Subject: Combined metering transformer for 22.9 kV customers

We supply factories and farms from a 22.9 kV, 60 Hz overhead line and meter them at the pole. We need an outdoor, oil-immersed combined metering transformer, with the current and voltage transformers for all three phases in one unit. We would take 300 a year.

The load is up to 75 A a phase. Our three-wire meters take 5 A and 100 V, at class 0.2 with burdens of 15 VA (current) and 30 VA (voltage). An earth fault may stay on the line for hours. Insulation is 24 kV class: 50 kV for a minute, 125 kV impulse, 220 mm in air and 440 mm of creepage.

The pole platforms have four holes for M12 bolts, 332 mm across and 340 mm front to back. With everything closed, the unit must stay within 850 mm wide, 600 mm deep and 1,250 mm high. We would like it under 200 kg filled, for our smallest truck crane; tell us if you can't reach that. Line conductors arrive at the front and leave at the rear, on lugs with M12 bolts, and can pull 500 N on any terminal.

It stands in full sun, in air from -25 to 40 °C. The oil must not breathe outside air, and a fitter must be able to see its level. Our oil hoses are G1/2.

The meter wiring needs a lockable enclosure to IP55 with an M32 cable entry. Its door must swing back 180 degrees or more, and fitters must be able to remove a meter with the line live.

We are aiming at a build cost of about 3,000 dollars. We know you as a small transformer shop with no press above 100 tonnes, so please plan for that.

# The design

**What has to go in the tank**

Each phase needs a current transformer (CT) at line voltage and a voltage transformer (VT) winding. The line may run for hours with one phase earthed, and that settles the VT. With an earthed star point, the two healthy windings would see √3 times their normal voltage. I use three-wire metering anyway, so the star point stays unearthed and is insulated like the line ends. The flux then doesn't change in a fault, and one three-limb core serves all phases.

The core has 98 layers of 0.5 mm sheet in 50 mm limbs. With 80 secondary turns at 57.7 V, the flux density is 57.7 / (4.44 × 60 × 80 × 0.00245) = 1.11 T. An earthed star would reach 1.92 T in a fault, which is saturation. I choose M400-50A, because grain-oriented sheet costs more and in a one-piece E the flux also runs across the grain. The exact ratio of 229 would need 18,320 primary turns. I wind 18,257, so that the missing 63 make up for the drop under exciting current and burden.

At 75 A, six turns of cable through each CT ring give 450 ampere-turns, balanced by 90 turns at 5 A. The rings are bought nanocrystalline cores, for class 0.2 at 15 VA. The cable is 50 mm², so it runs at 1.5 A/mm².

**Three bushings, and why two of them lean**

Each phase has a lead in and a lead out. Six bushings would be the plain answer, but three more porcelains at 5.4 kg each add 16 kg and their cost. The two leads of a phase differ by less than a volt, so both go down one porcelain, as 8 mm copper rods ending in a front and a rear tab.

Upright bushings would need a pitch of 255 mm to keep 220 mm between 35 mm tabs. Their roof would be 638 mm long, over a core and CT deck that need only 510 mm. I seat the bushings 147 mm apart on a folded turret and lean the outer two by 26 degrees. The tabs then stand 307 mm apart, and the 150 mm sheds, which would touch if upright, clear each other.

The porcelain is brittle, so I clamp it by a shoulder and put no bolts through it. Its shoulder is 105 mm wide, under sheds of 150 mm. A one-piece clamp ring with a 107 mm bore goes on from below, and four cast aluminium claws slipped in under it bear on the shoulder. A 500 N pull at the tabs, 427 mm above the roof, gives 213 N·m. At worst the pull is in line with one claw, which holds the shoulder down 48 mm off the axis, while the gasket's far side, 47 mm off it, bears the push. That claw's M10 stud then takes 213 / 0.095 = 2.2 kN from the pull, or 39 MPa in tension; the gasket's squeeze comes on top. The claw also bears 16 mm inside the stud. If the stud alone took that 2.2 kN × 16 mm = 35 N·m, it would see about 570 MPa in bending, beyond even the 450 MPa yield of A2-70 (the studs are ordered only as A2). So it relies on the clamp ring's stiffness, which isn't worked out. The foot of the porcelain's trunk sees 201 N·m / 36,200 mm³ = 5.6 MPa, against a bending strength of at least 50 MPa for electrical porcelain.

The head's base is pressed from bakelite round the tabs and leads, and a bakelite cap is bonded on. It needs only light insulation, since everything in it is at line voltage. An oblong spigot in the porcelain's neck stops it turning.

**Where the oil goes when it is hot**

I take the oil from -25 °C to 75 °C, allowing 35 K for sun and losses. The 84 litres swell about 0.064 litres per kelvin: 2.9 litres from 30 to 75 °C, and 3.5 litres the other way down to -25 °C.

A cushion of air is the cheap answer. To take 2.9 litres without passing 0.3 bar it must hold about 25 litres, or some 160 mm more height over the tank's plan. That makes about 1,285 mm against 1,250 mm allowed.

So I buy a welded stainless bellows and put it on the back wall, joined to the tank by four 12 mm ports. Its mean diameter of 330 mm gives 0.0855 litres per mm, so it moves 34 mm out and 41 mm in. A 2 mm spun hood guards it and stops it after 35 mm. The level stays near one line on the sight glass, 36 mm above the lower end of the middle porcelain. A relief valve, 0.3 bar out and 0.2 bar in, is for faults only.

**Tank, cover and what hangs from it**

With 272 mm inside the tank there is no room for hands beside the windings. So the CTs and VT hang from the cover on four M10 rods and are built, connected and dried outside the tank. Two guide pins on the floor steady the core's lower clamps.

The tank is 4 mm S355: one sheet folded round front and ends, and a flat back. Laser and press brake suit 300 a year, and no wall needs a die. The cover closes on a 6 mm nitrile gasket with 18 M8 bolts. Steel stops 4.5 mm thick set its squeeze at a quarter, however hard the bolts are pulled.

The wiring box on the front wall is folded 2 mm sheet. Its door has skirts that overlap the rim, a foam gasket and a quarter-turn lock. Secondary leads come through a laminate board on ten sealed brass studs. The test block has shorting links, because a CT left open is dangerous when the meter is taken off. A three-pole breaker protects the VT.

That box is no place for taking off a meter with the line live, as it sits little more than half a metre below the bare tabs. So the meter goes low on the pole, in a bought, lockable IP55 box that we deliver with each unit. Its door opens 180 degrees, and a second test block beside the meter has links that short the current circuits and part the voltage ones. The pole box is fixed at least 3 m below the tabs; a raised hand reaches about 1 m above it, which leaves 2 m. Up to 10 m of ten-core 4 mm² cable joins it to the unit through the M32 gland. Out and back that is 20 × 0.020 / 4 = 0.10 Ω, or 2.5 VA at 5 A, and 12.5 of the 15 VA are left for the meter. The box on the tank is opened only with the line dead, and the rating plate on its door must say so; its wording isn't in the model yet.

**Making the rest**

Laminations are stamped (1,800 mm of cut edge × 0.5 mm × 350 MPa is 32 tonnes, well within the 100-tonne limit), annealed and phosphated; pressboard and most gaskets are die-cut; laminate tubes are sawn and boards milled. Sockets and bosses are turned from weldable bar. Windings are wound in place on round formers and ring cores. Porcelains, bellows, valves, lock, switchgear, ring cores and fasteners are bought.

**Order of assembly**

1. Weld the tank with its box, then the bellows and hood studs; weld the cover and turret. Leak-test with the hood on, then paint.
2. Wind the coils, interleave the core through them and clamp it. Wind and tape the CTs.
3. Build the bushings and clamp them on the turret. Hang CTs and VT, bolt on the leads, dry under vacuum and retighten.
4. Lower the cover on to the gasket. Draw the secondary leads out through the window and fit the terminal board.
5. Fill under vacuum, top up to the line at 30 °C, cap, wire the box and hang the door.

**Check against the brief**

- Size: met, 751 mm wide over the outer heads, 544 mm from lock to hood, 1,126 mm high.
- Mass: missed. 142 kg dry plus 73 kg of oil is 215 kg. Less oil would bring the walls closer to live parts, so I report it to the customer. Their smallest truck crane mustn't lift it; they must send one rated, at the reach of the platform, for the first unit's weighed mass, about 215 kg, plus the slings.
- Platform holes, M12 terminals, G1/2 and M32: met, with 13.5 mm holes at 332 × 340 mm, 13.5 mm eyes, G1/2 drain and filler, and an M32 gland.
- Air: met, 307 mm between phases and about 370 mm to earth. Creepage: met, over 500 mm.
- 50 kV and 125 kV: to be tested. The main paper is 8.3 mm thick, 6 kV/mm on average at 50 kV.
- Class 0.2: to be tested. I estimate the VT within -0.14 and +0.17%, which is little margin. At 30 VA a phase, the 0.05 Ω of each core in the pole cable takes another 0.05% off the meter's voltage. The first unit confirms the turns.
- Lasting earth fault: the unearthed star keeps the flux as it is; hours at full line voltage to earth are to be tested on the insulation. On a four-wire load it would leave out the small zero-sequence power.
- 500 N: met at the foot of the porcelain's trunk by the sum above; its neck, the studs, claws, turret roof and head are to be tested. Before release, the ring's share of the studs' bending must be worked out, or the claws given heels that stand on the roof outside the studs.
- Sealed from -25 to 75 °C oil: to be tested. The sums leave only 1 mm of travel at the hot end, and they rest on the 35 K allowed for sun and losses and on the bellows' ordered rate and stroke. The hood must be deepened to cover the bellows' tolerances; the depth limit leaves 56 mm for it.
- Visible level: met, but the bellows hides the first litres of a slow leak. With the line dead, a rule through the hood's middle hole shows it: 37 mm at 30 °C.
- Door: met, 221 degrees. IP55: to be tested.
- Meter removal with the line live: not shown yet. At the pole box a raised hand would stay 2 m from the tabs; the customer must still tell us the approach distance their fitters keep and the platform's height. With that box 1.5 m above the ground, the tabs must stand at least 4.5 m up; on a lower platform the line must be dead first, which misses the need. The pole box is delivered loose and isn't drawn.
- Cost: not costed; parts and hours still have to be priced against the 3,000 dollars. Three bushings, one core, ordinary electrical steel and folded sheet serve it; the pole box and its cable add to it.

Two more weak spots: current density rises to 2.0 A/mm² over the leads' short M8 threads, and bakelite's weathering outdoors has to be proved.

design.py (build123d, millimetres) builds the pieces and their assembly, and ends with product, the parts list, where each made piece names the folder of its shop programs. Its other words: bodies: what moves as one, the first standing still; joins: how the copies of a body hold; joints: a tree, each at 0 in the pose drawn; after: joints that move first; holds_by: the pair that keeps a setting, or hand, or load; stops: copies that meet at the end of a range; cables: drawn only; order: each copy with the way it comes from, and how far; show: about six seconds of the product at work; yearly: how many are made in a year; spec: the ratings, loads, sizes and flows of such a product. Part 1 of 3:

FILE: design.py
"""Three-phase combined metering transformer, oil-immersed: 22,900 / 100 V and 75 / 5 A at 60 Hz."""
from math import cos, radians, sin, tan

from build123d import *


UP = (Align.CENTER, Align.CENTER, Align.MIN)
DOWN = (Align.CENTER, Align.CENTER, Align.MAX)
SIDES = (-1, 1)

# Standard parts: hexagon (across flats, nut height, head height) and washer (bore, outside, thickness)
HEX = {6: (10, 5.2, 4), 8: (13, 6.8, 5.3), 10: (16, 8.4, 6.4)}
WASHER = {6: (6.4, 12, 1.6), 8: (8.4, 16, 1.6), 10: (10.5, 20, 2)}
SPRING = {5: (5.1, 9.2, 1.2), 6: (6.1, 11.8, 1.6), 8: (8.1, 14.8, 2), 10: (10.2, 18.1, 2.2)}  # DIN 127 washers, pressed flat
WIDE_WASHER, SERRATED = (5.3, 15, 1.2), (6.4, 11, 0.7)  # ISO 7093 M5, DIN 6798 M6
NYLON_COLLAR = {6: (9.4, 7), 8: (12.2, 9.2)}  # ISO 7040: diameter and top
CRIMPS = {  # cable lugs: hole, palm width and thickness, reach to the barrel, its diameter and length
    "Wire lug": (6.4, 11, 1, 10, 5.6, 6), "Bond lug": (10.5, 18, 2, 16, 9, 16), "Lead lug": (8.4, 15, 3.5, 17, 13.5, 24)}
CLEAR = {4: 4.5, 6: 6.6, 8: 9, 10: 11, 12: 13.5}
G_HALF, G_HALF_PITCH, G_QUARTER, G_QUARTER_PITCH = 20.955, 1.814, 13.157, 1.337  # ISO 228 pipe threads
GASKET, SQUEEZED = 5, 4  # nitrile sheet, free and fitted

# Tank
TANK_L, TANK_W, TANK_H = 570, 280, 566
WALL, PLATE, WALL_BEND = 4, 5, 5
FLOOR_LIP, FLANGE_LIP = 12, 42
CHANNEL_W, CHANNEL_H, CHANNEL_L, CHANNEL_X = 50, 25, 410, 166
FOOT_PITCH = 340  # holes for M12 platform bolts
TANK_Z = CHANNEL_H + WALL
FLANGE_Z = TANK_Z + TANK_H
COVER_GASKET, STOP_T = 6, 4.5  # the stops leave the gasket squeezed by a quarter
COVER_Z = FLANGE_Z + PLATE + STOP_T
DECK_Z = COVER_Z + PLATE
BOLT_X, BOLT_Y, BOLTS_ALONG, BOLTS_ACROSS = 312, 165, 7, 4
PITCH_ALONG, PITCH_ACROSS = 2 * BOLT_X / (BOLTS_ALONG - 1), 2 * BOLT_Y / (BOLTS_ACROSS - 1)
STOP_W, STOP_IN, STOP_END, STOP_ARM = 24, 9, 20, 44  # gasket stops: reach from a bolt inward, to a bar's end, to a corner's end
COVER_GASKET_W, BULGE = 12, 2  # narrow, so that the M8 bolts can squeeze it
RIB_W = 25  # inside the front wall, behind the box's floor
DRAIN_X, DRAIN_Z, DRAIN_L, NIPPLE_BORE, NIPPLE_THREAD = 250, 50, 30, 14, 14
VALVE_L, VALVE_GRIP, LEVER_L = 56, 12, 56
VALVE_SOCKET = VALVE_GRIP + 2  # a spare turn of thread, to bring the lever upright
BOSS_D, BOSS_H, EARTH_X, EARTH_Z = 25, 25, 220, 90
BRAID_X, BRAID_Y, BRAID_Z = -PITCH_ALONG / 2, 120, 520  # bosses of the braid that earths the cover
PIN_D, PIN_H, PIN_TIP, PIN_CONE, PIN_X, PIN_PLAY = 16, 55, 6, 10, 200, 1  # on the floor, to steady the core's lower clamps

# Expansion bellows on the back wall, full of oil, and its hood
BELLOWS_Z, BELLOWS_D, BELLOWS_BORE, WELD_RING_D, BELLOWS_END = 275, 380, 280, 400, 2
FOLDS, FOLD_T, FOLD_RISE, SWELL = 11, 0.5, 5, 35  # its diaphragms as they stand at 30 C, and its travel from there to the hood
BELLOWS_PORT, PORT_SPAN = 12, 320  # through the wall, between the phases
HOOD_BORE, HOOD_D, HOOD_T, HOOD_CORNER, HOOD_BEND = 412, 464, 2, 8, 4
HOOD_PCD, HOOD_STUDS, HOOD_HOLE = 440, 8, 8
STUD_FOOT = (7.5, 0.8)  # the flange of an M6 stud, ISO 13918 PT, which the hood's holes clear
BELLOWS_L = FOLDS * FOLD_RISE + 2 * BELLOWS_END
HOOD_H = BELLOWS_L + SWELL

# Cover
TURRET_W, TURRET_H, TURRET_FLAT, TILT = 150, 71, 168, 26
ROOF_Z = DECK_Z + TURRET_H
SLOPE = (TURRET_H - WALL * cos(radians(TILT))) / sin(radians(TILT))
SLOPE_SEAT = 70  # from the roof's bend to an outer bushing
OPENING_L, OPENING_W = 420, 128
LUG_X, LUG_Y, LUG_FOOT, LUG_TOP, LUG_H, LUG_EYE = 238, 117, 55, 28, 41, 20
RELIEF_AT, SOCKET_D, SOCKET_H = (70, -60), 22, 16
FILLER_AT, FILLER_L = (71, 60), 50
PORT_D = 10  # through the roof under both
GAUGE_SIDE, GAUGE_WINDOW, GAUGE_STUDS, GAUGE_Z = 60, 36, 42, 37
DIAL_D, DIAL_T, GLASS_D, GLASS_T, THIN_GASKET, THIN_SQUEEZED = 49, 1, 46, 4, 2, 1.6
WELD_COLLAR = (8.5, 3.5)  # what the arc leaves at the foot of an M6 stud, ISO 13918
LABEL_T, WARNING_W, WARNING_H, WARNING_AT = 0.5, 62, 24, (68, 45)

# Bushing, from the roof along its axis
SHEDS, SHED_FIRST, SHED_PITCH, SHED_RIM, SHED_RISE = (150, 150, 148, 144), 102, 85, 6, 25
TRUNK_D, NECK_D, NECK_Z, SHOULDER_D, SHOULDER_Z = 76, 45, 407, 105, 20
STEM_D, STEM_L, STEM_HOLE, BORE_D = 70, 70, 76, 48
KEY_W, KEY_L, KEY_R, KEY_H, KEY_PLAY = 17, 31, 4.5, 30, 0.5  # the head's oblong spigot in the porcelain's neck
FLANGE_GASKET_W, GUIDE_D, GUIDE_L = 10, 36, 420
STUD_SQUARE, RING_T, RING_D, LOBE_D = 90, 8, 128, 23
STUD_R = STUD_SQUARE / 2 * 2 ** 0.5
CLAW_T, CLAW_W, CLAW_NOSE, CLAW_HEEL, CLAW_HOLE = 8, 22, 43, 10, 10.2
RING_Z = SHOULDER_Z + CLAW_T
RECESS, NECK_GASKET_BORE, STEM_GASKET_D = 1, 34, 64  # head and disc each centre a gasket in a recess
HEAD_D, HEAD_Z, BASE_H, CAP_H, HEAD_WALL, DRAFT = 78, NECK_Z + SQUEEZED - RECESS, 19, 15, 4, 1.5
LIP_H, LIP_T, WELL_FLOOR = 3, 2.5, 6  # in the head's base
STUB_D, STUB_H, STUB_Y = 8, 1, 24  # on top of the head
TAB_W, TAB_T, TAB_TIP, TAB_EYE, TAB_ROOT = 35, 5, 70, 55, 1.5
LEAD_D, LEAD_Y, LEAD_THREAD, SLEEVE_D, DISC_D, BOARD_T = 8, 9, 35, 11, 70, 10
DISC_Z = RECESS - STEM_L - SQUEEZED - BOARD_T
LEAD_END, LEAD_TOP = DISC_Z - 21, HEAD_Z + BASE_H + 2

# Secondary box, from the middle of its seat on the front wall: x across, y up, z outward
BOX_W, BOX_H, BOX_D, BOX_Z, SHEET = 262, 324, 153, 366, 2
RIM_OUT, RIM_IN, RIM_T = 15, 12, 3
DOOR_W, DOOR_H, DOOR_D, DOOR_T = 306, 362, 16, 2
SKIRT_L = DOOR_W - 2 * DOOR_T - 1
FOAM, FOAM_SQUEEZED, FOAM_W = 6, 4, 6  # narrow and soft, so that a key can draw the door shut
PANEL_SEAL, PANEL_SQUEEZED = 1.2, 1  # rubber washers under lock and gland
DOOR_IN = BOX_D + RIM_T + FOAM_SQUEEZED
DOOR_OUT = DOOR_IN + DOOR_T
RATING_W, RATING_H, RATING_X = 192, 314, 24
KNUCKLE_D, KNUCKLE_L, PIN_HOLE, HINGE_Y = 10, 25, 4.2, (-83, 111)
HINGE_X, HINGE_Z = DOOR_W / 2 - DOOR_T - 3, DOOR_OUT - DOOR_D - 4
EAR_D, EAR_T, EAR_GAP, EAR_SET = 9, 4, KNUCKLE_L + 1, 1.5
LOCK_X, LOCK_D, LOCK_FLATS, LOCK_L, LOCK_SQUARE = -95, 19, 16, 16, 8  # the lock's barrel
CAM_W, CAM_L, CAM_T, CAM_HUB, CAM_RAMP, CAM_ANGLE = 20, 30, 4, 13, 2.5, 12
KEEPER_X, KEEPER_W, KEEPER_H = -120, 14, 30
KEEPER_T = LOCK_L - (DOOR_OUT + PANEL_SQUEEZED - BOX_D)
BOARD_W, BOARD_H, BOARD_Y, WINDOW_W, WINDOW_H, BOARD_EDGE = 208, 118, 80, 146, 56, 12
GROOVE_L, GROOVE_H, GROOVE_W, BOARD_GASKET_W = 159, 69, 9, 6  # the gasket's groove, by its middle line
FEED_D, FEED_PITCH, FEED_OUT, FEED_IN, COLLAR_AF, COLLAR_T, KEY_DEPTH = 6, 30, 16, 15, 13, 4, 2
FEED_L = BOARD_T - KEY_DEPTH + FEED_OUT
SEAL_D, SEAL_DEPTH = 11, 1.5  # recess in which the collar squeezes a 6 x 2 O-ring
RAIL_L, RAIL_W, RAIL_H, RAIL_Y, RAIL_STUDS = 230, 35, 7.5, -60, 208  # EN 60715 top-hat rail
UNIT_H, UNIT_D, NOSE_D, TERMINAL_Z = 84, 44, 66, 25
UNITS = {"Test block": (-27, 10, 9), "Breaker": (45, 3, 18)}  # place, ways, pitch
BONDS_AT, DOOR_BOND_AT = [(50, -130), (90, -130)], (85, -115)  # earth studs in the box and on the door
GLAND_X, GLAND_Z, GLAND_D = -40, 70, 32

# Voltage transformer: 18,257 and 80 turns on 50 x 49 mm of iron, 1.11 T; 63 turns short of the ratio, against the drop of the exciting current and the burden.
# The primaries' star point is insulated for the full test voltage, so an earth fault on the line leaves the flux in the three limbs as it is.
PHASE, LIMB, CORE_WINDOW, LAMINATION, LAYERS = 150, 50, 150, 0.5, 98
LAYER_PITCH = 0.52  # with coat and burr
CORE_L, CORE_H, STACK = 2 * PHASE + LIMB, CORE_WINDOW + 2 * LIMB, LAYERS * LAYER_PITCH
PRESSBOARD, END_PLATE_L, END_PLATE_W, BARRIER_TAB = 3, 440, 190, 60
FORMER_BORE, FORMER_D, FORMER_L = 72, 75, CORE_WINDOW - 2 * PRESSBOARD - 1
VT_WIRE, VT_TURNS, VT_WIRES = 1.6, 80, 2  # the wire over its enamel, and how many lie in parallel
SECONDARY_D, SECONDARY_L = FORMER_D + 2 * VT_WIRES * VT_WIRE, (VT_TURNS + 1) * VT_WIRE
MAIN_D, MAIN_L, PRIMARY_D, PRIMARY_L = 98, 135, 130, 86
FOIL, COIL_D, MARGIN = 0.2, 134, 12  # line shield, outer wrap, and bare paper at each end of a layer
TAPED_D, TAPED_HOLE, TAP_Y, STAR_Y, STAR_Z = 6, 7, 100, 85, -60  # the primaries' paper-taped leads and their holes
ANGLE, ANGLE_T, DECK_L, ROD_X, ROD_Y, ROD_L, ROD_GRIP = 50, 3, 510, 238, 56, 560, 20
INSULATING_WASHER = (8.4, 24, 3)
CLAMP_Y = STACK / 2 + PRESSBOARD
SLEEVE_L = 2 * (CLAMP_Y + ANGLE_T) - 1.5  # short of both washers, so that the bolt's force goes into the core

# Current transformers: 6 and 90 turns on strip-wound rings, nanocrystalline to keep within 0.2% at 15 VA
CT_D, CT_BORE, CT_H, CT_WIRE, CT_Y = 130, 90, 30, 2, -30  # the wire with its enamel and its bow
CABLE_D, LOOP_R, LOOP_TURNS, LOOP_LAYERS, LEG_L, WRAP = 11, 52, 3, 2, 55, 5  # 50 mm2 under 1 mm of paper
LOOP_W, LOOP_T = LOOP_TURNS * CABLE_D, LOOP_LAYERS * CABLE_D
DECK_W, SEAT_DEPTH, SLOT_W, SLOT_L = 220, 3, 44, 134
SPACER_D, LONG_SPACER, SPACER = 20, 125, 70
SCREEN_L, SCREEN_H, SCREEN_RISE, SCREEN_SCREW_X, SCREEN_PORT = 440, 200, 25, 200, 20
SCREW_D, SCREW_L, SCREW_CORE, SCREW_HOLE = 4, 12, 3.3, 17  # the screen's screws and their holes
SEAT_D = CT_D + 2 * CT_WIRE + 0.8
SHORT_SPACER = CT_H + 2 * CT_WIRE - 2 * SEAT_DEPTH + 0.4  # the spacers take the nuts' force off the rings
UPPER_Z = COVER_Z - BOSS_H - HEX[10][1] - WASHER[10][2] - LONG_SPACER - BOARD_T
LOWER_Z = UPPER_Z - SHORT_SPACER - BOARD_T
CT_Z = (LOWER_Z + BOARD_T + UPPER_Z) / 2
VT_Z = LOWER_Z - SPACER - WASHER[10][2] - SPRING[10][2] - HEX[10][1] - CORE_H / 2


# Hole patterns
def grid(dx, dy, nx, ny):
    return [((i - (nx - 1) / 2) * dx, (j - (ny - 1) / 2) * dy) for j in range(ny) for i in range(nx)]


def border(x, y, nx, ny):
    return [(u, v) for u, v in grid(2 * x / (nx - 1), 2 * y / (ny - 1), nx, ny) if abs(u) > x - 1 or abs(v) > y - 1]


COVER_BOLTS = border(BOLT_X, BOLT_Y, BOLTS_ALONG, BOLTS_ACROSS)
BOARD_BOLTS = border(BOARD_W / 2 - BOARD_EDGE, BOARD_H / 2 - BOARD_EDGE, 3, 3)
RAIL_BOLTS = grid(RAIL_STUDS, 0, 2, 1)
WALL_STUDS = [(x, BOARD_Y + y) for x, y in BOARD_BOLTS] + [(x, RAIL_Y) for x, _ in RAIL_BOLTS] + BONDS_AT
FEEDS = grid(FEED_PITCH, FEED_PITCH, 5, 2)
GAUGE_BOLTS = grid(GAUGE_STUDS, GAUGE_STUDS, 2, 2)
RING_BOLTS = grid(STUD_SQUARE, STUD_SQUARE, 2, 2)
RODS = grid(2 * ROD_X, 2 * ROD_Y, 2, 2)
LIMBS = grid(PHASE, 0, 3, 1)
LEADS = grid(0, 2 * LEAD_Y, 1, 2)
OIL_HOLES = grid(BORE_D - CLEAR[8] - 4, 0, 2, 1)
FEET = grid(FOOT_PITCH, 0, 2, 1)
BELLOWS_PORTS = grid(PHASE, PORT_SPAN, 2, 2)
HOOD_BOLTS = [(place.position.X, place.position.Y) for place in PolarLocations(HOOD_PCD / 2, HOOD_STUDS, 180 / HOOD_STUDS)]
LOOP_ENDS = [Pos(s * LOOP_R) * Rot(90, 0, 0) for s in (1, -1)]  # K, L
TAPS = [(x, TAP_Y) for x, _ in LIMBS]
SCREEN_SCREWS = grid(2 * SCREEN_SCREW_X, UPPER_Z - LOWER_Z, 2, 2)

# Middle lines of the bent sheets, as x and z of their corners
SHELL_LINE = [(s * (TANK_L - WALL) / 2, z) for s, z in ((-1, WALL - TANK_W), (-1, WALL / 2), (1, WALL / 2), (1, WALL - TANK_W))]
BOX_LINE = [(s * (BOX_H - SHEET) / 2, z) for s, z in ((-1, SHEET - BOX_W), (-1, SHEET / 2), (1, SHEET / 2), (1, SHEET - BOX_W))]
EAVE_X = TURRET_FLAT / 2 + SLOPE * cos(radians(TILT))
EAVE = (EAVE_X - WALL / 2 * sin(radians(TILT)), WALL - TURRET_H + WALL / 2 * cos(radians(TILT)))
RIDGE = (TURRET_FLAT / 2 - WALL / 2 * tan(radians(TILT / 2)), WALL / 2)
ROOF_LINE = [(-EAVE[0], EAVE[1]), (-RIDGE[0], RIDGE[1]), RIDGE, EAVE]

# The three bushing seats, from the middle of the roof's top
SEATS = [Pos(s * TURRET_FLAT / 2) * Rot(0, s * TILT, 0) * Pos(s * SLOPE_SEAT) for s in (-1, 0, 1)]


# Plain shapes that many pieces share
def plate(length, width, t, corner=0, window=None, holes=(), d=0):
    with BuildPart() as part:
        with BuildSketch() as outline:
            Rectangle(length, width)
            if corner:
                fillet(outline.vertices(), corner)
            if window:
                RectangleRounded(*window, mode=Mode.SUBTRACT)
            if holes:
                with Locations(*holes):
                    Circle(d / 2, mode=Mode.SUBTRACT)
        extrude(amount=t)
    return part.part


def band(length, width, across, t):
    """A frame about the given middle line."""
    return plate(length + across, width + across, t, 8 + across / 2, (length - across, width - across, 8 - across / 2))


def tube(d, bore, length):
    with BuildPart() as part:
        Cylinder(d / 2, length, align=UP)
        Hole(bore / 2)
    return part.part


def bent(line, t, radius, width):
    with BuildPart() as part:
        with BuildSketch(Plane.XZ):
            with BuildLine():
                FilletPolyline(*line, radius=radius + t / 2)
            trace(line_width=t)
        extrude(amount=width / 2, both=True)
    return part.part


def hexagon(flats, h):
    with BuildPart() as part:
        with BuildSketch():
            RegularPolygon(flats / 2, 6, major_radius=False)
        extrude(amount=h)
    return part.part


# Tank
def make_tank_shell():
    with BuildPart() as part:
        add(bent(SHELL_LINE, WALL, WALL_BEND, TANK_H))
        middle = TANK_Z + TANK_H / 2
        with BuildSketch():
            with Locations((0, BOX_Z + BOARD_Y - middle)):
                RectangleRounded(WINDOW_W, WINDOW_H, 8)
            with Locations((0, BOX_Z - middle)), Locations(*WALL_STUDS):
                Circle(CLEAR[6] / 2)
            with Locations((DRAIN_X, DRAIN_Z - middle)):
                Circle(NIPPLE_BORE / 2)
        extrude(amount=WALL, mode=Mode.SUBTRACT)
    return part.part


def make_tank_back():
    ports = [(x, y + BELLOWS_Z - TANK_Z - TANK_H / 2) for x, y in BELLOWS_PORTS]
    return plate(TANK_L - 2 * WALL, TANK_H, WALL, holes=ports, d=BELLOWS_PORT)


def make_bellows_hood():
    """Guard and outer stop of the bellows. The middle hole vents it and takes a depth rule; the one at -y drains it."""
    r, t = HOOD_BORE / 2, HOOD_T
    with BuildPart() as part:
        with BuildSketch(Plane.XZ) as section:
            Polygon((0, -t), (r + t, -t), (r + t, HOOD_H - t), (HOOD_D / 2, HOOD_H - t), (HOOD_D / 2, HOOD_H), (r, HOOD_H), (r, 0), (0, 0), align=None)
            for x, z, radius in ((r, 0, HOOD_CORNER), (r + t, -t, HOOD_CORNER + t), (r + t, HOOD_H - t, HOOD_BEND), (r, HOOD_H, HOOD_BEND + t)):
                fillet(section.vertices().sort_by_distance((x, z))[0], radius)
        revolve(axis=Axis.Z)
        with Locations((0, 0), *HOOD_BOLTS):
            Hole(HOOD_HOLE / 2)
        with Locations(Pos(0, -r - t, HOOD_H / 2) * Rot(90, 0, 0)):
            Hole(HOOD_HOLE / 2, t + 1)
    return part.part


def make_floor():
    return plate(TANK_L + 2 * FLOOR_LIP, TANK_W + 2 * FLOOR_LIP, WALL, 6)


def make_wall_rib():
    return plate(TANK_L - 2 * (WALL + WALL_BEND + 1), RIB_W, WALL)


def make_flange():
    return plate(TANK_L + 2 * FLANGE_LIP, TANK_W + 2 * FLANGE_LIP, PLATE, 8, (TANK_L - 2 * WALL, TANK_W - 2 * WALL, WALL_BEND), COVER_BOLTS, CLEAR[8])


def make_cover_gasket():
    inset = STOP_IN + BULGE + COVER_GASKET_W / 2
    return band(2 * (BOLT_X - inset), 2 * (BOLT_Y - inset), COVER_GASKET_W, COVER_GASKET)


def stop_bar(bolts, pitch):
    """The cover bolts clamp through the stops, which set the gasket's squeeze and keep it in; +y is outward."""
    with BuildPart() as part:
        with Locations((0, STOP_W / 2 - STOP_IN)):
            add(plate((bolts - 1) * pitch + 2 * STOP_END, STOP_W, STOP_T, 1))
        with GridLocations(pitch, 0, bolts, 1):
            Hole(CLEAR[8] / 2)
    return part.part


def make_long_stop():
    return stop_bar(3, PITCH_ALONG)


def make_short_stop():
    return stop_bar(2, PITCH_ALONG)


def make_end_stop():
    return stop_bar(2, PITCH_ACROSS)


def make_corner_stop():
    out = STOP_W - STOP_IN
    with BuildPart() as part:
        with BuildSketch() as outline:
            Polygon((out, out), (-STOP_ARM, out), (-STOP_ARM, -STOP_IN), (-STOP_IN, -STOP_IN), (-STOP_IN, -STOP_ARM), (out, -STOP_ARM), align=None)
            fillet(outline.vertices().sort_by_distance((out, out))[0], 8)
            Circle(CLEAR[8] / 2, mode=Mode.SUBTRACT)
        extrude(amount=STOP_T)
    return part.part


def make_base_channel():
    """The stock section has square corners and flanges without taper."""
    with BuildPart() as part:
        Box(CHANNEL_L, CHANNEL_W, CHANNEL_H, align=UP)
        with Locations((0, 0, PLATE)):
            Box(CHANNEL_L, CHANNEL_W - 2 * PLATE, CHANNEL_H, align=UP, mode=Mode.SUBTRACT)
        with Locations(*FEET):
            Hole(CLEAR[12] / 2)
    return part.part


def make_guide_pin():
    with BuildPart() as part:
        Cylinder(PIN_D / 2, PIN_H - PIN_CONE, align=UP)
        with Locations((0, 0, PIN_H)):
            Cone(PIN_D / 2, PIN_TIP / 2, PIN_CONE, align=DOWN)
    return part.part


def nipple(length):
    """G1/2 male thread at the upper end."""
    with BuildPart() as part:
        add(tube(G_HALF, NIPPLE_BORE, length))
        chamfer(part.faces().sort_by(Axis.Z)[-1].outer_wire().edges(), 1.5)
    return part.part


def make_drain_nipple():
    return nipple(DRAIN_L)

def make_boss():
    """Tapped M10."""
    return tube(BOSS_D, 10, BOSS_H)


# Cover
def make_cover():
    return plate(TANK_L + 2 * FLANGE_LIP, TANK_W + 2 * FLANGE_LIP, PLATE, 8, (OPENING_L, OPENING_W, 10), COVER_BOLTS, CLEAR[8])


def make_turret_roof():
    with BuildPart() as part:
        add(bent(ROOF_LINE, WALL, WALL_BEND, TURRET_W - 2 * WALL))
        with Locations(*[Pos(0, 0, WALL) * seat for seat in SEATS]):
            Hole(STEM_HOLE / 2, WALL + 1)
        with Locations(RELIEF_AT, FILLER_AT):
            Hole(PORT_D / 2, WALL + 1)
    return part.part

def make_turret_cheek(window=False):
    with BuildPart() as part:
        with BuildSketch() as outline:
            half = [(EAVE_X, 0), (EAVE_X, WALL * cos(radians(TILT))), (TURRET_FLAT / 2, TURRET_H)]
            Polygon(*half, *[(-x, y) for x, y in half[::-1]], align=None)
            fillet(outline.vertices().group_by(Axis.Y)[-1], WALL_BEND + WALL)
            if window:
                with Locations((0, GAUGE_Z)):
                    Circle(GAUGE_WINDOW / 2, mode=Mode.SUBTRACT)
        extrude(amount=WALL)
    return part.part


def make_gauge_cheek():
    return make_turret_cheek(window=True)


def make_lifting_lug():
    with BuildPart() as part:
        with BuildSketch() as outline:
            Polygon((-LUG_EYE, 0), (LUG_FOOT - LUG_EYE, 0), (LUG_TOP - LUG_EYE + 4, LUG_H), (-LUG_EYE, LUG_H), align=None)
            fillet(outline.vertices().group_by(Axis.Y)[-1], 6)
            with Locations((0, LUG_H / 2)):
                Circle(LUG_EYE / 2, mode=Mode.SUBTRACT)
        extrude(amount=PLATE)
    return part.part


def make_filler_neck():
    return nipple(FILLER_L)


def make_relief_socket():
    """Tapped G1/4."""
    return tube(SOCKET_D, G_QUARTER, SOCKET_H)


def make_gauge_pad(holes=False):
    with BuildPart() as part:
        add(plate(GAUGE_SIDE, GAUGE_SIDE, PLATE, 3, holes=GAUGE_BOLTS if holes else (), d=CLEAR[6]))
        Hole(GAUGE_WINDOW / 2)
    return part.part


def make_gauge_frame():
    return make_gauge_pad(holes=True)


def make_gauge_gasket():
    return tube(DIAL_D, GAUGE_WINDOW, THIN_GASKET)


def make_gauge_dial():
    """Oil comes in by the lower hole and air by the upper; the engraved line is the level, which the bellows keeps."""
    with BuildPart() as part:
        Cylinder(DIAL_D / 2, DIAL_T, align=UP)
        with GridLocations(0, GAUGE_WINDOW - 9, 1, 2):
            Hole(2.5)
        with Locations((0, 0, DIAL_T)):
            Box(GAUGE_WINDOW - 2, 0.6, 0.3, align=DOWN, mode=Mode.SUBTRACT)
    return part.part


def make_warning_plate():
    return plate(WARNING_W, WARNING_H, LABEL_T, 1)


# Bushing
def make_porcelain():
    """Four sheds, a shoulder for the claws, and a stem that reaches into the oil; shoulder, ends and the neck's oblong hole are ground.
    The upper half of the stem, the shoulder and the foot of the trunk have a conductive coat, earthed by the claws, so that no field lies in the air at the roof."""
    trunk, rim = TRUNK_D / 2, SHED_RIM
    with BuildPart() as part:
        with BuildSketch(Plane.XZ):
            with BuildLine():
                at = (trunk, SHOULDER_Z + 4)
                Polyline((NECK_D / 2, NECK_Z), (KEY_W / 2, NECK_Z), (KEY_W / 2, NECK_Z - KEY_H), (BORE_D / 2, NECK_Z - KEY_H - 25), (BORE_D / 2, -STEM_L),
                         (STEM_D / 2, -STEM_L), (STEM_D / 2, SQUEEZED), (SHOULDER_D / 2, SQUEEZED), (SHOULDER_D / 2, SHOULDER_Z), (trunk + 4, SHOULDER_Z))
                RadiusArc((trunk + 4, SHOULDER_Z), at, 4)
                for k, d in enumerate(SHEDS):
                    z, edge = SHED_FIRST + k * SHED_PITCH, d / 2 - rim
                    FilletPolyline(at, (trunk, z - rim), (edge, z - rim), radius=5)
                    lip = CenterArc((edge, z), rim, -90, 150)
                    if k < len(SHEDS) - 1:
                        at = (trunk, z + SHED_RISE + 12)
                        FilletPolyline(lip @ 1, (trunk, z + SHED_RISE), at, radius=10)
                    else:
                        Spline(lip @ 1, (NECK_D / 2, NECK_Z), tangents=(lip % 1, (-0.25, 1)))
            make_face()
        revolve(axis=Axis.Z)
        with BuildSketch(Plane.XY.offset(NECK_Z)):
            RectangleRounded(KEY_W + 2 * KEY_PLAY, KEY_L + 2 * KEY_PLAY, KEY_R + KEY_PLAY)
        extrude(amount=-2 * KEY_H, mode=Mode.SUBTRACT)
    return part.part


def make_flange_gasket():
    return tube(SHOULDER_D, SHOULDER_D - 2 * FLANGE_GASKET_W, GASKET)


def make_neck_gasket():
    return tube(NECK_D, NECK_GASKET_BORE, GASKET)


def make_stem_gasket():
    return tube(STEM_GASKET_D, BORE_D, GASKET)


def make_clamp_ring():
    """It passes over the shoulder from below; the claws go in after it."""
    with BuildPart() as part:
        with BuildSketch() as outline:
            Circle(RING_D / 2)
            with Locations(*RING_BOLTS):
                Circle(LOBE_D / 2)
            fillet([v for v in outline.vertices() if abs(Vector(v).length - RING_D / 2) < 0.01 and abs(v.Y) > 1], 60)
            Circle(SHOULDER_D / 2 + 1, mode=Mode.SUBTRACT)
            with Locations(*RING_BOLTS):
                Circle(CLEAR[10] / 2, mode=Mode.SUBTRACT)
        extrude(amount=RING_T)
    return part.part


def make_claw():
    """Its nose, toward -x, bears on the porcelain's shoulder at z = 0; the heel centres the shoulder, and fits the stud closely so as not to tip."""
    with BuildPart() as part:
        with BuildSketch() as outline:
            Circle(CLAW_W / 2)
            Rectangle(STUD_R - CLAW_NOSE, CLAW_W, align=(Align.MAX, Align.CENTER))
            fillet(outline.vertices().group_by(Axis.X)[0], 3)
        extrude(amount=CLAW_T, taper=DRAFT)
        Cone(CLAW_W / 2 - 3, CLAW_W / 2 - 0.4, CLAW_HEEL, align=DOWN)
        Hole(CLAW_HOLE / 2)
    return part.part


def terminals():
    """Both tabs with their leads brazed in, as they stand in the head."""
    with BuildPart() as part:
        with PolarLocations(0, 2):
            with Locations((0, (TAB_TIP + TAB_ROOT) / 2, BASE_H - TAB_T)):
                add(plate(TAB_W, TAB_TIP - TAB_ROOT, TAB_T, 2))
            with Locations((0, LEAD_Y, LEAD_END - HEAD_Z)):
                add(make_lead())
    return part.part


def make_head_base():
    """Moulded round tabs and leads, which it seals; its spigot keeps it from turning and tipping on the porcelain."""
    r = HEAD_D / 2
    with BuildPart() as part:
        Cone(r - BASE_H * tan(radians(DRAFT)), r, BASE_H, align=UP)
        fillet(part.edges().sort_by(Axis.Z)[0], 1.5)
        Cylinder(NECK_D / 2 + 0.2, RECESS, align=UP, mode=Mode.SUBTRACT)
        with BuildSketch(Plane.XY.offset(RECESS)):
            RectangleRounded(KEY_W, KEY_L, KEY_R)
        extrude(amount=-SQUEEZED - KEY_H, taper=1)
        for inset, z, rise, mode in ((0, BASE_H, LIP_H, Mode.ADD), (LIP_T, BASE_H + LIP_H, WELL_FLOOR - BASE_H - LIP_H, Mode.SUBTRACT)):
            with BuildSketch(Plane.XY.offset(z)) as halves:  # on each side of the tabs, a lip for the cap and a well inside it
                Circle(r - HEAD_WALL - 0.15 - inset)
                Rectangle(TAB_W + 1 + 2 * inset, HEAD_D, mode=Mode.SUBTRACT)
                fillet(halves.vertices().filter_by(lambda v: abs(v.Y) > 1), 4.5 - inset)
            extrude(amount=rise, taper=DRAFT, mode=mode)
        add(terminals(), mode=Mode.SUBTRACT)
    return part.part


def make_head_cap():
    r, lean = HEAD_D / 2, CAP_H * tan(radians(DRAFT))
    with BuildPart() as part:
        with BuildSketch(Plane.XZ) as section:
            Polygon((r - HEAD_WALL, 0), (r, 0), (r - lean, CAP_H), (0, CAP_H), (0, CAP_H - HEAD_WALL), (r - HEAD_WALL - lean / 2, CAP_H - HEAD_WALL), align=None)
            fillet([v for v in section.vertices() if v.X > 1 and v.Y > 1], 2)
        revolve(axis=Axis.Z)
        with Locations((0, STUB_Y, CAP_H)):
            Cone(STUB_D / 2, STUB_D / 2 - 0.3, STUB_H, align=UP)
    return part.part


def make_line_tab():
    """Brazed on its lead; the eye takes an M12 line bolt."""
    with BuildPart() as part:
        with Locations((0, (TAB_TIP + TAB_ROOT) / 2)):
            add(plate(TAB_W, TAB_TIP - TAB_ROOT, TAB_T, 2))
        with Locations((0, LEAD_Y)):
            Hole(LEAD_D / 2 + 0.05)
        with Locations((0, TAB_EYE)):
            Hole(CLEAR[12] / 2)
    return part.part


def make_lead():
    """Threaded M8 at the lower end."""
    with BuildPart() as part:
        Cylinder(LEAD_D / 2, LEAD_TOP - LEAD_END, align=UP)
    return part.part


def make_lead_sleeve():
    return tube(SLEEVE_D, LEAD_D + 0.3, GUIDE_L)


def make_lead_guide():
    """It keeps the two leads together when a short circuit drives them apart."""
    return tube(GUIDE_D, 2 * LEAD_Y + SLEEVE_D + 1, GUIDE_L)


def make_lead_disc():
    """Two of its holes let the air out of the porcelain and the oil in."""
    with BuildPart() as part:
        Cylinder(DISC_D / 2, BOARD_T, align=UP)
        with Locations((0, 0, BOARD_T)):
            Cylinder(STEM_GASKET_D / 2 + 0.2, RECESS, align=DOWN, mode=Mode.SUBTRACT)
        with Locations(*LEADS, *OIL_HOLES):
            Hole(CLEAR[8] / 2)
    return part.part


# Secondary box
def make_box_shell():
    with BuildPart() as part:
        add(bent(BOX_LINE, SHEET, SHEET, BOX_D))
        with Locations(Plane.YZ.offset(BOX_H / 2)):
            with Locations((BOX_D / 2 - GLAND_Z, GLAND_X - BOX_W / 2 + SHEET)):
                Hole(GLAND_D / 2 + 0.25, SHEET + 1)
    return part.part


def make_box_side():
    return plate(BOX_D, BOX_H - 2 * SHEET, SHEET)


def make_box_rim():
    return plate(BOX_W + 2 * RIM_OUT, BOX_H + 2 * RIM_OUT, RIM_T, 3, (BOX_W - 2 * RIM_IN, BOX_H - 2 * RIM_IN, 5))


def lock_hole():
    with BuildSketch() as hole:
        with Locations((LOCK_X, 0)):
            Circle(LOCK_D / 2 + 0.2)
            Rectangle(LOCK_FLATS + 0.4, 2 * LOCK_D, mode=Mode.INTERSECT)
    return hole.sketch


def make_door():
    """A small bend relief stays open at each front corner."""
    t, bend = DOOR_T, 2 * DOOR_T
    with BuildPart() as part:
        for turn, span, length, skirt in ((0, DOOR_W, DOOR_H, DOOR_H), (90, DOOR_H, DOOR_W, SKIRT_L)):
            line = [(s * (span - t) / 2, z) for s, z in ((-1, t - DOOR_D), (-1, t / 2), (1, t / 2), (1, t - DOOR_D))]
            with Locations(Rot(0, 0, turn)):
                add(bent(line, t, t, length - 2 * bend))
                with Locations(*[(s * (span - t) / 2, 0, t - bend) for s in SIDES]):  # the skirts run on to close the corners
                    Box(t, skirt, DOOR_D - bend, align=DOWN)
        extrude(lock_hole(), t, mode=Mode.SUBTRACT)
    return part.part


def make_door_gasket():
    return band(BOX_W, BOX_H, FOAM_W, FOAM)


def make_rating_plate():
    return plate(RATING_W, RATING_H, LABEL_T, 1)


def make_hinge_knuckle():
    return tube(KNUCKLE_D, PIN_HOLE, KNUCKLE_L)


def make_hinge_ear():
    """Welded in the corner of box and rim, and set off from the pin so that the door's skirt swings right round."""
    side, rim = BOX_W / 2 - HINGE_X, HINGE_Z - BOX_D
    with BuildPart() as part:
        with BuildSketch() as outline:
            Polygon((side, -EAR_SET), (side, rim), (EAR_SET, rim), (EAR_SET, -EAR_SET), align=None)
            chamfer(outline.vertices().sort_by_distance((side, rim))[0], 2)
            Circle(EAR_D / 2)
            Circle(PIN_HOLE / 2, mode=Mode.SUBTRACT)
        extrude(amount=EAR_T)
    return part.part


def make_lock_keeper():
    return plate(KEEPER_W, KEEPER_H, KEEPER_T, 2)


def make_lock_cam(lead_in=True):
    """Its ramp draws the door on to the gasket as it turns behind the keeper."""
    with BuildPart() as part:
        with Locations(((CAM_L - CAM_W / 2) / 2, 0)):
            add(plate(CAM_L + CAM_W / 2, CAM_W, CAM_T, 5))
        Box(LOCK_SQUARE + 0.2, LOCK_SQUARE + 0.2, CAM_T, align=UP, mode=Mode.SUBTRACT)
        if lead_in:
            with Locations(Pos(CAM_HUB, -CAM_W / 2, CAM_T - CAM_RAMP) * Rot(CAM_ANGLE, 0, 0)):
                Box(CAM_L, 2 * CAM_W, CAM_T, align=(Align.MIN, Align.CENTER, Align.MIN), mode=Mode.SUBTRACT)
    return part.part


def make_terminal_board():
    """It seats on the wall with its gasket in a groove; two slots keep the feedthroughs from turning."""
    with BuildPart() as part:
        add(plate(BOARD_W, BOARD_H, BOARD_T, 6, holes=BOARD_BOLTS, d=CLEAR[6]))
        with Locations((0, 0, BOARD_T - SQUEEZED)):
            add(band(GROOVE_L, GROOVE_H, GROOVE_W, SQUEEZED), mode=Mode.SUBTRACT)
        with BuildSketch(Plane.XY.offset(BOARD_T)):
            with GridLocations(0, FEED_PITCH, 1, 2):
                SlotCenterToCenter(FEEDS[-1][0] - FEEDS[0][0] + 4, COLLAR_AF + 0.3)
        extrude(amount=-KEY_DEPTH, mode=Mode.SUBTRACT)
        with Locations(*[(x, y, BOARD_T - KEY_DEPTH) for x, y in FEEDS]):
            CounterBoreHole(FEED_D / 2 + 0.1, SEAL_D / 2, SEAL_DEPTH)
    return part.part


def make_board_gasket():
    return band(GROOVE_L, GROOVE_H, BOARD_GASKET_W, GASKET)


def make_feedthrough():
    """M6 at both ends, for ring terminals; the collar stands in the oil."""
    with BuildPart() as part:
        with Locations((0, 0, -FEED_IN)):
            Cylinder(FEED_D / 2, FEED_IN + FEED_L, align=UP)
        chamfer(part.edges().filter_by(GeomType.CIRCLE), 0.7)
        with Locations((0, 0, -COLLAR_T)):
            add(hexagon(COLLAR_AF, COLLAR_T))
    return part.part


# Voltage transformer
def yoke(t):
    return plate(CORE_L, LIMB, t, holes=LIMBS, d=SLEEVE_D + 0.2)


def make_i_lamination():
    return yoke(LAMINATION)


def make_e_lamination():
    with BuildPart() as part:
        add(yoke(LAMINATION))
        with Locations(*[(x, (LIMB + CORE_WINDOW) / 2) for x, _ in LIMBS]):
            Box(LIMB, CORE_WINDOW, LAMINATION, align=UP)
    return part.part


def make_yoke_packing():
    return yoke(PRESSBOARD)


def make_core_clamp():
    with BuildPart() as part:
        with BuildSketch(Plane.YZ):
            Polygon((0, 0), (ANGLE, 0), (ANGLE, ANGLE_T), (ANGLE_T, ANGLE_T), (ANGLE_T, ANGLE), (0, ANGLE), align=None)
        extrude(amount=DECK_L / 2, both=True)
        with GridLocations(2 * ROD_X, 0, 2, 1), Locations((0, ROD_Y - CLAMP_Y)):
            Hole(CLEAR[10] / 2)
        with GridLocations(2 * PIN_X, 0, 2, 1), Locations((0, ROD_Y - CLAMP_Y)):
            Hole(PIN_D / 2 + PIN_PLAY)
        with Locations(*[Pos(x, 0, LIMB / 2) * Rot(90, 0, 0) for x, _ in LIMBS]):
            Hole(SLEEVE_D / 2 + 0.25)
    return part.part


def make_bolt_sleeve():
    return tube(SLEEVE_D, LEAD_D + 0.3, SLEEVE_L)


def make_end_plate():
    with BuildPart() as part:
        with BuildSketch():
            RectangleRounded(END_PLATE_L, END_PLATE_W, 10)
            with Locations(*LIMBS):
                Rectangle(LIMB + 0.6, STACK + 1.2, mode=Mode.SUBTRACT)
            with GridLocations(PHASE, 0, 2, 1):
                Rectangle(PRESSBOARD + 0.3, BARRIER_TAB + 0.3, mode=Mode.SUBTRACT)
        extrude(amount=PRESSBOARD)
    return part.part


def make_phase_barrier():
    """Its hole carries the star point's lead."""
    with BuildPart() as part:
        with BuildSketch():
            Rectangle(FORMER_L, END_PLATE_W)
            Rectangle(FORMER_L + 2 * PRESSBOARD, BARRIER_TAB)
            with Locations((-STAR_Z, STAR_Y)):
                Circle(TAPED_HOLE / 2, mode=Mode.SUBTRACT)
        extrude(amount=PRESSBOARD)
    return part.part


def make_former():
    return tube(FORMER_D, FORMER_BORE, FORMER_L)


def make_vt_secondary():
    """Two layers of enamelled wire, wound on the former and joined in parallel; their turns are drawn as one ring."""
    return tube(SECONDARY_D, FORMER_D, SECONDARY_L)


def make_main_insulation():
    return tube(MAIN_D, SECONDARY_D, MAIN_L)


def make_vt_primary():
    """Forty-six layers of 400 turns, from the star point outward, drawn with the paper between them as one ring."""
    return tube(PRIMARY_D, MAIN_D, PRIMARY_L)


def make_line_shield():
    """One open turn of foil at the line end, which spreads a surge over the layers."""
    with BuildPart() as part:
        Cylinder(PRIMARY_D / 2 + FOIL, PRIMARY_L, arc_size=350, align=(None, None, Align.MIN))
        Hole(PRIMARY_D / 2)
    return part.part


def make_layer_paper():
    """The margins by which the paper overhangs each layer, and the outer wrap."""
    with BuildPart() as part:
        Cylinder(COIL_D / 2, PRIMARY_L + 2 * MARGIN)
        Cylinder(PRIMARY_D / 2 + FOIL, PRIMARY_L, mode=Mode.SUBTRACT)
        Hole(MAIN_D / 2)
    return part.part


# Current transformer
def jacket(radius, deep, high, corner, t, arc=360):
    """A layer t thick round a ring of rounded section."""
    with BuildPart() as part:
        with BuildSketch(Plane.XZ):
            with Locations((radius, 0)):
                RectangleRounded(deep + 2 * t, high + 2 * t, corner + t)
                if t:
                    RectangleRounded(deep, high, corner, mode=Mode.SUBTRACT)
        revolve(axis=Axis.Z, revolution_arc=arc)
    return part.part


def make_ct_core():
    return jacket((CT_D + CT_BORE) / 4, (CT_D - CT_BORE) / 2, CT_H, 2, 0)


def make_ct_secondary():
    """Ninety turns round the ring, drawn as one layer."""
    return jacket((CT_D + CT_BORE) / 4, (CT_D - CT_BORE) / 2, CT_H, 2, CT_WIRE, 350)


def make_ct_primary():
    """Flexible cable, covered with paper and threaded six times through the ring, about z; its turns are drawn as one bundle."""
    with BuildPart() as part:
        add(jacket(LOOP_R, LOOP_T, LOOP_W, CABLE_D / 2, 0))
        with Locations(*LOOP_ENDS):
            Cylinder(CABLE_D / 2, LEG_L, align=UP)
    return part.part


def make_ct_wrap():
    with BuildPart() as part:
        add(jacket(LOOP_R, LOOP_T + 0.2, LOOP_W + 0.2, CABLE_D / 2, WRAP))
        with Locations(*LOOP_ENDS):
            Cylinder(CABLE_D / 2 + 0.1, LEG_L, align=UP, mode=Mode.SUBTRACT)
    return part.part

def make_ct_plate():
    """Two of them hold the rings in their seats, and shut the taped primaries in their slots, central in the rings."""
    with BuildPart() as part:
        add(plate(DECK_L, DECK_W, BOARD_T, 10, holes=RODS, d=CLEAR[10]))
        with BuildSketch():
            with Locations(*[(x, CT_Y + LOOP_R) for x, _ in LIMBS]):
                RectangleRounded(SLOT_W, SLOT_L, 8)
            with Locations(*TAPS):
                Circle(TAPED_HOLE / 2)
        extrude(amount=BOARD_T, mode=Mode.SUBTRACT)
        with Locations(*[(x, CT_Y, BOARD_T) for x, _ in LIMBS]):
            Cylinder(SEAT_D / 2, SEAT_DEPTH, align=DOWN, mode=Mode.SUBTRACT)
        with Locations(*[Pos(s * SCREEN_SCREW_X, -DECK_W / 2, BOARD_T / 2) * Rot(90, 0, 0) for s in SIDES]):  # tapped M4
            CounterBoreHole(SCREW_CORE / 2, SCREW_D / 2, SCREW_L, SCREW_HOLE)
    return part.part


def make_lead_screen():
    """It keeps the slack of the secondary leads against the front wall, away from all that is at line voltage."""
    with BuildPart() as part:
        with BuildSketch():
            with Locations((0, SCREEN_RISE)):
                RectangleRounded(SCREEN_L, SCREEN_H, 10)
            with Locations(*SCREEN_SCREWS):
                Circle(CLEAR[4] / 2, mode=Mode.SUBTRACT)
            with Locations(*LIMBS):
                Circle(SCREEN_PORT / 2, mode=Mode.SUBTRACT)
        extrude(amount=PRESSBOARD)
    return part.part

def make_long_spacer():
    return tube(SPACER_D, CLEAR[10], LONG_SPACER)


def make_spacer():
    return tube(SPACER_D, CLEAR[10], SPACER)


def make_short_spacer():
    return tube(SPACER_D, CLEAR[10], SHORT_SPACER)


# Bought parts
def nut(d):
    with BuildPart() as part:
        add(hexagon(*HEX[d][:2]))
        Hole(d / 2)
    return part.part


def lock_nut(d):
    collar, top = NYLON_COLLAR[d]
    with BuildPart() as part:
        add(nut(d))
        add(tube(collar, d, top))
    return part.part


def washer(bore, outside, t):
    return tube(outside, bore, t)


def cable_lug(name):
    """The palm lies on z = 0; the crimped barrel points along x, or up on the angled lug of a lead."""
    hole, palm, t, reach, barrel, length = CRIMPS[name]
    with BuildPart() as part:
        Cylinder(palm / 2, t, align=UP)
        Box(reach + 1, 0.7 * barrel, t, align=(Align.MIN, Align.CENTER, Align.MIN))
        with Locations(barrel_of(name)):
            Cylinder(barrel / 2, length, align=UP)
        Hole(hole / 2)
    return part.part


def barrel_of(name):
    *_, reach, barrel, _ = CRIMPS[name]
    return Pos(reach) if name == "Lead lug" else Pos(reach, 0, barrel / 2 + 0.1) * Rot(0, 90, 0)


def bolt(d, length):
    with BuildPart() as part:
        add(hexagon(HEX[d][0], HEX[d][2]))
        Cylinder(d / 2, length, align=DOWN)
    return part.part


def stud(d, length, align=UP):
    with BuildPart() as part:
        Cylinder(d / 2, length, align=align)
    return part.part


def make_gauge_stud():
    with BuildPart() as part:
        add(stud(6, 25))
        add(stud(*WELD_COLLAR))
    return part.part


def make_hood_stud():
    with BuildPart() as part:
        add(stud(6, 16))
        add(stud(*STUD_FOOT))
    return part.part


def weld_bolt(length):
    """M6, pushed through the tank wall and seal welded round its head."""
    with BuildPart() as part:
        Cylinder(3, length, align=UP)
        Cylinder(7, 2.5, align=DOWN)
    return part.part


def o_ring(bore):
    with BuildPart() as part:
        Torus(bore / 2 + 1, 1)
    return part.part


def make_rivet():
    with BuildPart() as part:
        Cylinder(2, EAR_GAP + 2 * EAR_T, align=DOWN)
        Cone(3.5, 2, 2.4, align=UP)
        with Locations((0, 0, -EAR_GAP - 2 * EAR_T)):
            Cone(2, 3.5, 2.4, align=DOWN)
    return part.part


def screw(d, length, head_d, head_h):
    with BuildPart() as part:
        Cylinder(head_d / 2, head_h, align=UP)
        Cylinder(d / 2, length, align=DOWN)
    return part.part


def make_glass_seal():
    with BuildPart() as part:
        with Locations((0, 0, -THIN_GASKET)):
            add(tube(DIAL_D, GAUGE_WINDOW, GLASS_T + 2 * THIN_GASKET))
        Cylinder(GLASS_D / 2, GLASS_T, align=UP, mode=Mode.SUBTRACT)
    return part.part


def make_drain_valve():
    """Along z about the ball's centre, the stem along y; G1/2 female at both ends."""
    with BuildPart() as part:
        Cylinder(14, VALVE_L - 2 * VALVE_GRIP)
        with Locations((0, 0, -11), (0, 0, 11)):  # bands on the body
            Cylinder(15, 5)
        for side in (Plane.XY, Plane.YX):
            with Locations(side.offset(VALVE_L / 2 - VALVE_GRIP)):
                add(hexagon(25, VALVE_GRIP))
            with Locations(side.offset(VALVE_L / 2)):
                Cylinder(G_HALF / 2, VALVE_SOCKET, align=DOWN, mode=Mode.SUBTRACT)
        with Locations(Rot(-90, 0, 0)):
            Cylinder(8, 18, align=UP)
            Cylinder(4, 18, align=UP, mode=Mode.SUBTRACT)
        Sphere(11, mode=Mode.SUBTRACT)
        Hole(NIPPLE_BORE / 2)
    return part.part


def make_drain_lever():
    """Ball, stem and lever about z; shut when the lever lies across the pipe."""
    with BuildPart() as part:
        with BuildSketch(Plane.XZ):
            Polygon((16, 31), (16, 46), (-LEVER_L, 42), (-LEVER_L, 36), (-24, 36), (-16, 31), align=None)
        extrude(amount=16, both=True)
        with BuildSketch():
            with Locations((6 - LEVER_L, 0)):
                Circle(6)
            Circle(15.5)
            make_hull()
        extrude(amount=50, mode=Mode.INTERSECT)
        fillet(part.faces().sort_by(Axis.Z)[-1].edges(), 4)
        with Locations((0, 0, 18)):
            Cylinder(14, 13, align=UP)
        Cylinder(3.95, 18, align=UP)
        Sphere(10.95)
        Cylinder(NIPPLE_BORE / 2, 30, rotation=(0, 90, 0), mode=Mode.SUBTRACT)
    return part.part


def make_drain_plug():
    with BuildPart() as part:
        Cylinder(G_HALF / 2, 10, align=DOWN)
        Cylinder(G_HALF / 2, 6, align=UP)
        Box(11, 11, 17, align=UP)
    return part.part


def make_filler_cap():
    with BuildPart() as part:
        Cylinder(16, 18, align=UP)
        fillet(part.edges().sort_by(Axis.Z)[-1], 5)
        Cylinder(G_HALF / 2, VALVE_GRIP, align=UP, mode=Mode.SUBTRACT)
    return part.part


def make_relief_valve():
    with BuildPart() as part:
        add(hexagon(15, 7))
        Cylinder(G_QUARTER / 2, 10, align=DOWN)
        Cylinder(5, 24, align=UP)
        Cylinder(2, 31, align=UP)
        with Locations(Pos(6, 4, 24) * Rot(90, 0, 35)):  # pull ring
            Torus(8, 0.6)
    return part.part


def make_relief_cap():
    with BuildPart() as part:
        Cylinder(8.5, 9, align=UP)
        Cylinder(6.5, 19, align=UP)
        with Locations((0, 0, -7)):
            add(make_relief_valve(), mode=Mode.SUBTRACT)
    return part.part


def make_bellows():
    """A weld ring, diaphragms welded edge to edge, and a closed end; the diaphragms' ripples are left out."""
    seams = [((BELLOWS_BORE if k % 2 else BELLOWS_D) / 2, BELLOWS_END + k * FOLD_RISE) for k in range(FOLDS + 1)]
    with BuildPart() as part:
        with BuildSketch(Plane.XZ):
            with BuildLine():
                Polyline(*seams)
            trace(line_width=FOLD_T)
            with Locations(*seams):
                Rectangle(2 * FOLD_T, 2 * FOLD_T)
        revolve(axis=Axis.Z)
        add(tube(WELD_RING_D, BELLOWS_D, BELLOWS_END))
        with Locations((0, 0, BELLOWS_L)):
            Cylinder(BELLOWS_BORE / 2, BELLOWS_END, align=DOWN)
    return part.part


def make_lock_body():
    with BuildPart() as part:
        Cylinder(12, 5, align=UP)
        chamfer(part.edges().sort_by(Axis.Z)[-1], 2)
        with BuildSketch():
            Circle(LOCK_D / 2)
            Rectangle(LOCK_FLATS, LOCK_D, mode=Mode.INTERSECT)
        extrude(amount=-LOCK_L)
        Hole(6.5)
    return part.part


def make_lock_plug():
    with BuildPart() as part:
        with Locations((0, 0, 5)):
            Cylinder(6.45, LOCK_L + 5, align=DOWN)
            Box(1.5, 8, 10, align=DOWN, mode=Mode.SUBTRACT)  # keyway
        with Locations((0, 0, -LOCK_L)):
            Box(LOCK_SQUARE, LOCK_SQUARE, CAM_T - 0.5, align=DOWN)
            Hole(2.5, 8)
    return part.part


def ring_nut(flats, bore, h):
    with BuildPart() as part:
        add(hexagon(flats, h))
        Hole(bore / 2)
    return part.part


def make_gland():
    """M32 x 1.5, shut by its blanking disc until the meter cable is fitted."""
    with BuildPart() as part:
        add(hexagon(36, 20))
        Cylinder(16, 26, align=UP)
        Cylinder(GLAND_D / 2, 10, align=DOWN)
        with Locations((0, 0, -10)):
            Cylinder(11, 30, align=UP, mode=Mode.SUBTRACT)
    return part.part


def make_rail():
    with BuildPart() as part:
        with BuildSketch(Plane.YZ):
            Rectangle(27, RAIL_H, align=UP[1:])
            with Locations((0, RAIL_H)):
                Rectangle(RAIL_W, 1, align=DOWN[1:])
                Rectangle(25, RAIL_H - 1, align=DOWN[1:], mode=Mode.SUBTRACT)
        extrude(amount=RAIL_L / 2, both=True)
        with Locations(*RAIL_BOLTS):
            Hole(CLEAR[6] / 2)
    return part.part


def rail_unit(name):
    """A housing whose foot clips round the rail's lips, with screw terminals above and below."""
    _, ways, pitch = UNITS[name]
    with BuildPart() as part:
        with Locations((0, 0, -3)):
            Box(ways * pitch, UNIT_H, UNIT_D + 3, align=UP)
        Box(ways * pitch, 45, NOSE_D, align=UP)
        Box(ways * pitch, RAIL_W, 1, align=DOWN, mode=Mode.SUBTRACT)
        Box(ways * pitch, RAIL_W - 3, 3, align=DOWN, mode=Mode.SUBTRACT)
        with Locations(*[(x, y, UNIT_D) for x, y in grid(pitch, UNIT_H - 20, ways, 2)]):
            Hole(3, 8)
        if name == "Breaker":
            with Locations(Pos(0, 0, NOSE_D - 3) * Rot(0, 90, 0)):
                Cylinder(8, ways * pitch - 6, mode=Mode.SUBTRACT)
    return part.part


def make_breaker_toggle():
    _, ways, pitch = UNITS["Breaker"]
    with BuildPart() as part:
        Cylinder(7.95, ways * pitch - 6.1, rotation=(0, 90, 0))
        Box(ways * pitch - 6.1, 5, 18, align=UP)
    return part.part


# Places
FLIP = Rot(180, 0, 0)
FACING = Rot(90, 0, 0)  # z toward the front, y up
BOX = Pos(0, -TANK_W / 2, BOX_Z) * FACING
BOARD = BOX * Pos(0, BOARD_Y)
RAIL = BOX * Pos(0, RAIL_Y, RAIL_H)
LOCK = BOX * Pos(LOCK_X, 0, DOOR_OUT + PANEL_SQUEEZED)
CAM_BACK = LOCK * Pos(0, 0, -LOCK_L - CAM_T)
HINGES = [BOX * Pos(HINGE_X, y, HINGE_Z) * Rot(-90, 0, 0) for y in HINGE_Y]
BONDS = [BOX * Pos(*BONDS_AT[0]) * Rot(0, 0, 180), BOX * Pos(*BONDS_AT[1]), BOX * Pos(*DOOR_BOND_AT, DOOR_IN) * FLIP * Rot(0, 0, -90)]
BONDS += [Pos(PHASE / 2, -ROD_Y, VT_Z + CORE_H / 2)]  # on the upper clamp, for the core's earth
GLAND = BOX * Pos(GLAND_X, -BOX_H / 2 - PANEL_SQUEEZED, GLAND_Z) * FACING
DRAIN = Pos(DRAIN_X, -TANK_W / 2, DRAIN_Z) * FACING
VALVE = DRAIN * Pos(0, 0, DRAIN_L - VALVE_GRIP + VALVE_L / 2)
EARTHS = [Pos(x, TANK_W / 2, z) * Rot(-90, 0, -90) for x, z in ((-EARTH_X, EARTH_Z), (EARTH_X, EARTH_Z), (BRAID_X, BRAID_Z))]
EARTHS += [Pos(BRAID_X, BRAID_Y, DECK_Z) * Rot(0, 0, 90)]  # two for the site's earth, two for the cover's braid
BELLOWS = Pos(0, TANK_W / 2, BELLOWS_Z) * Rot(-90, 0, 0)
STOPS = [Pos(0, 0, FLANGE_Z + PLATE) * Rot(0, 0, turn) for turn in (180, 0)]
CHEEK = Pos(0, -TURRET_W / 2, DECK_Z) * FACING
GAUGE = CHEEK * Pos(0, GAUGE_Z, PLATE)
GLASS_Z = 2 * THIN_SQUEEZED + DIAL_T
FRAME_Z = GLASS_Z + GLASS_T + THIN_SQUEEZED
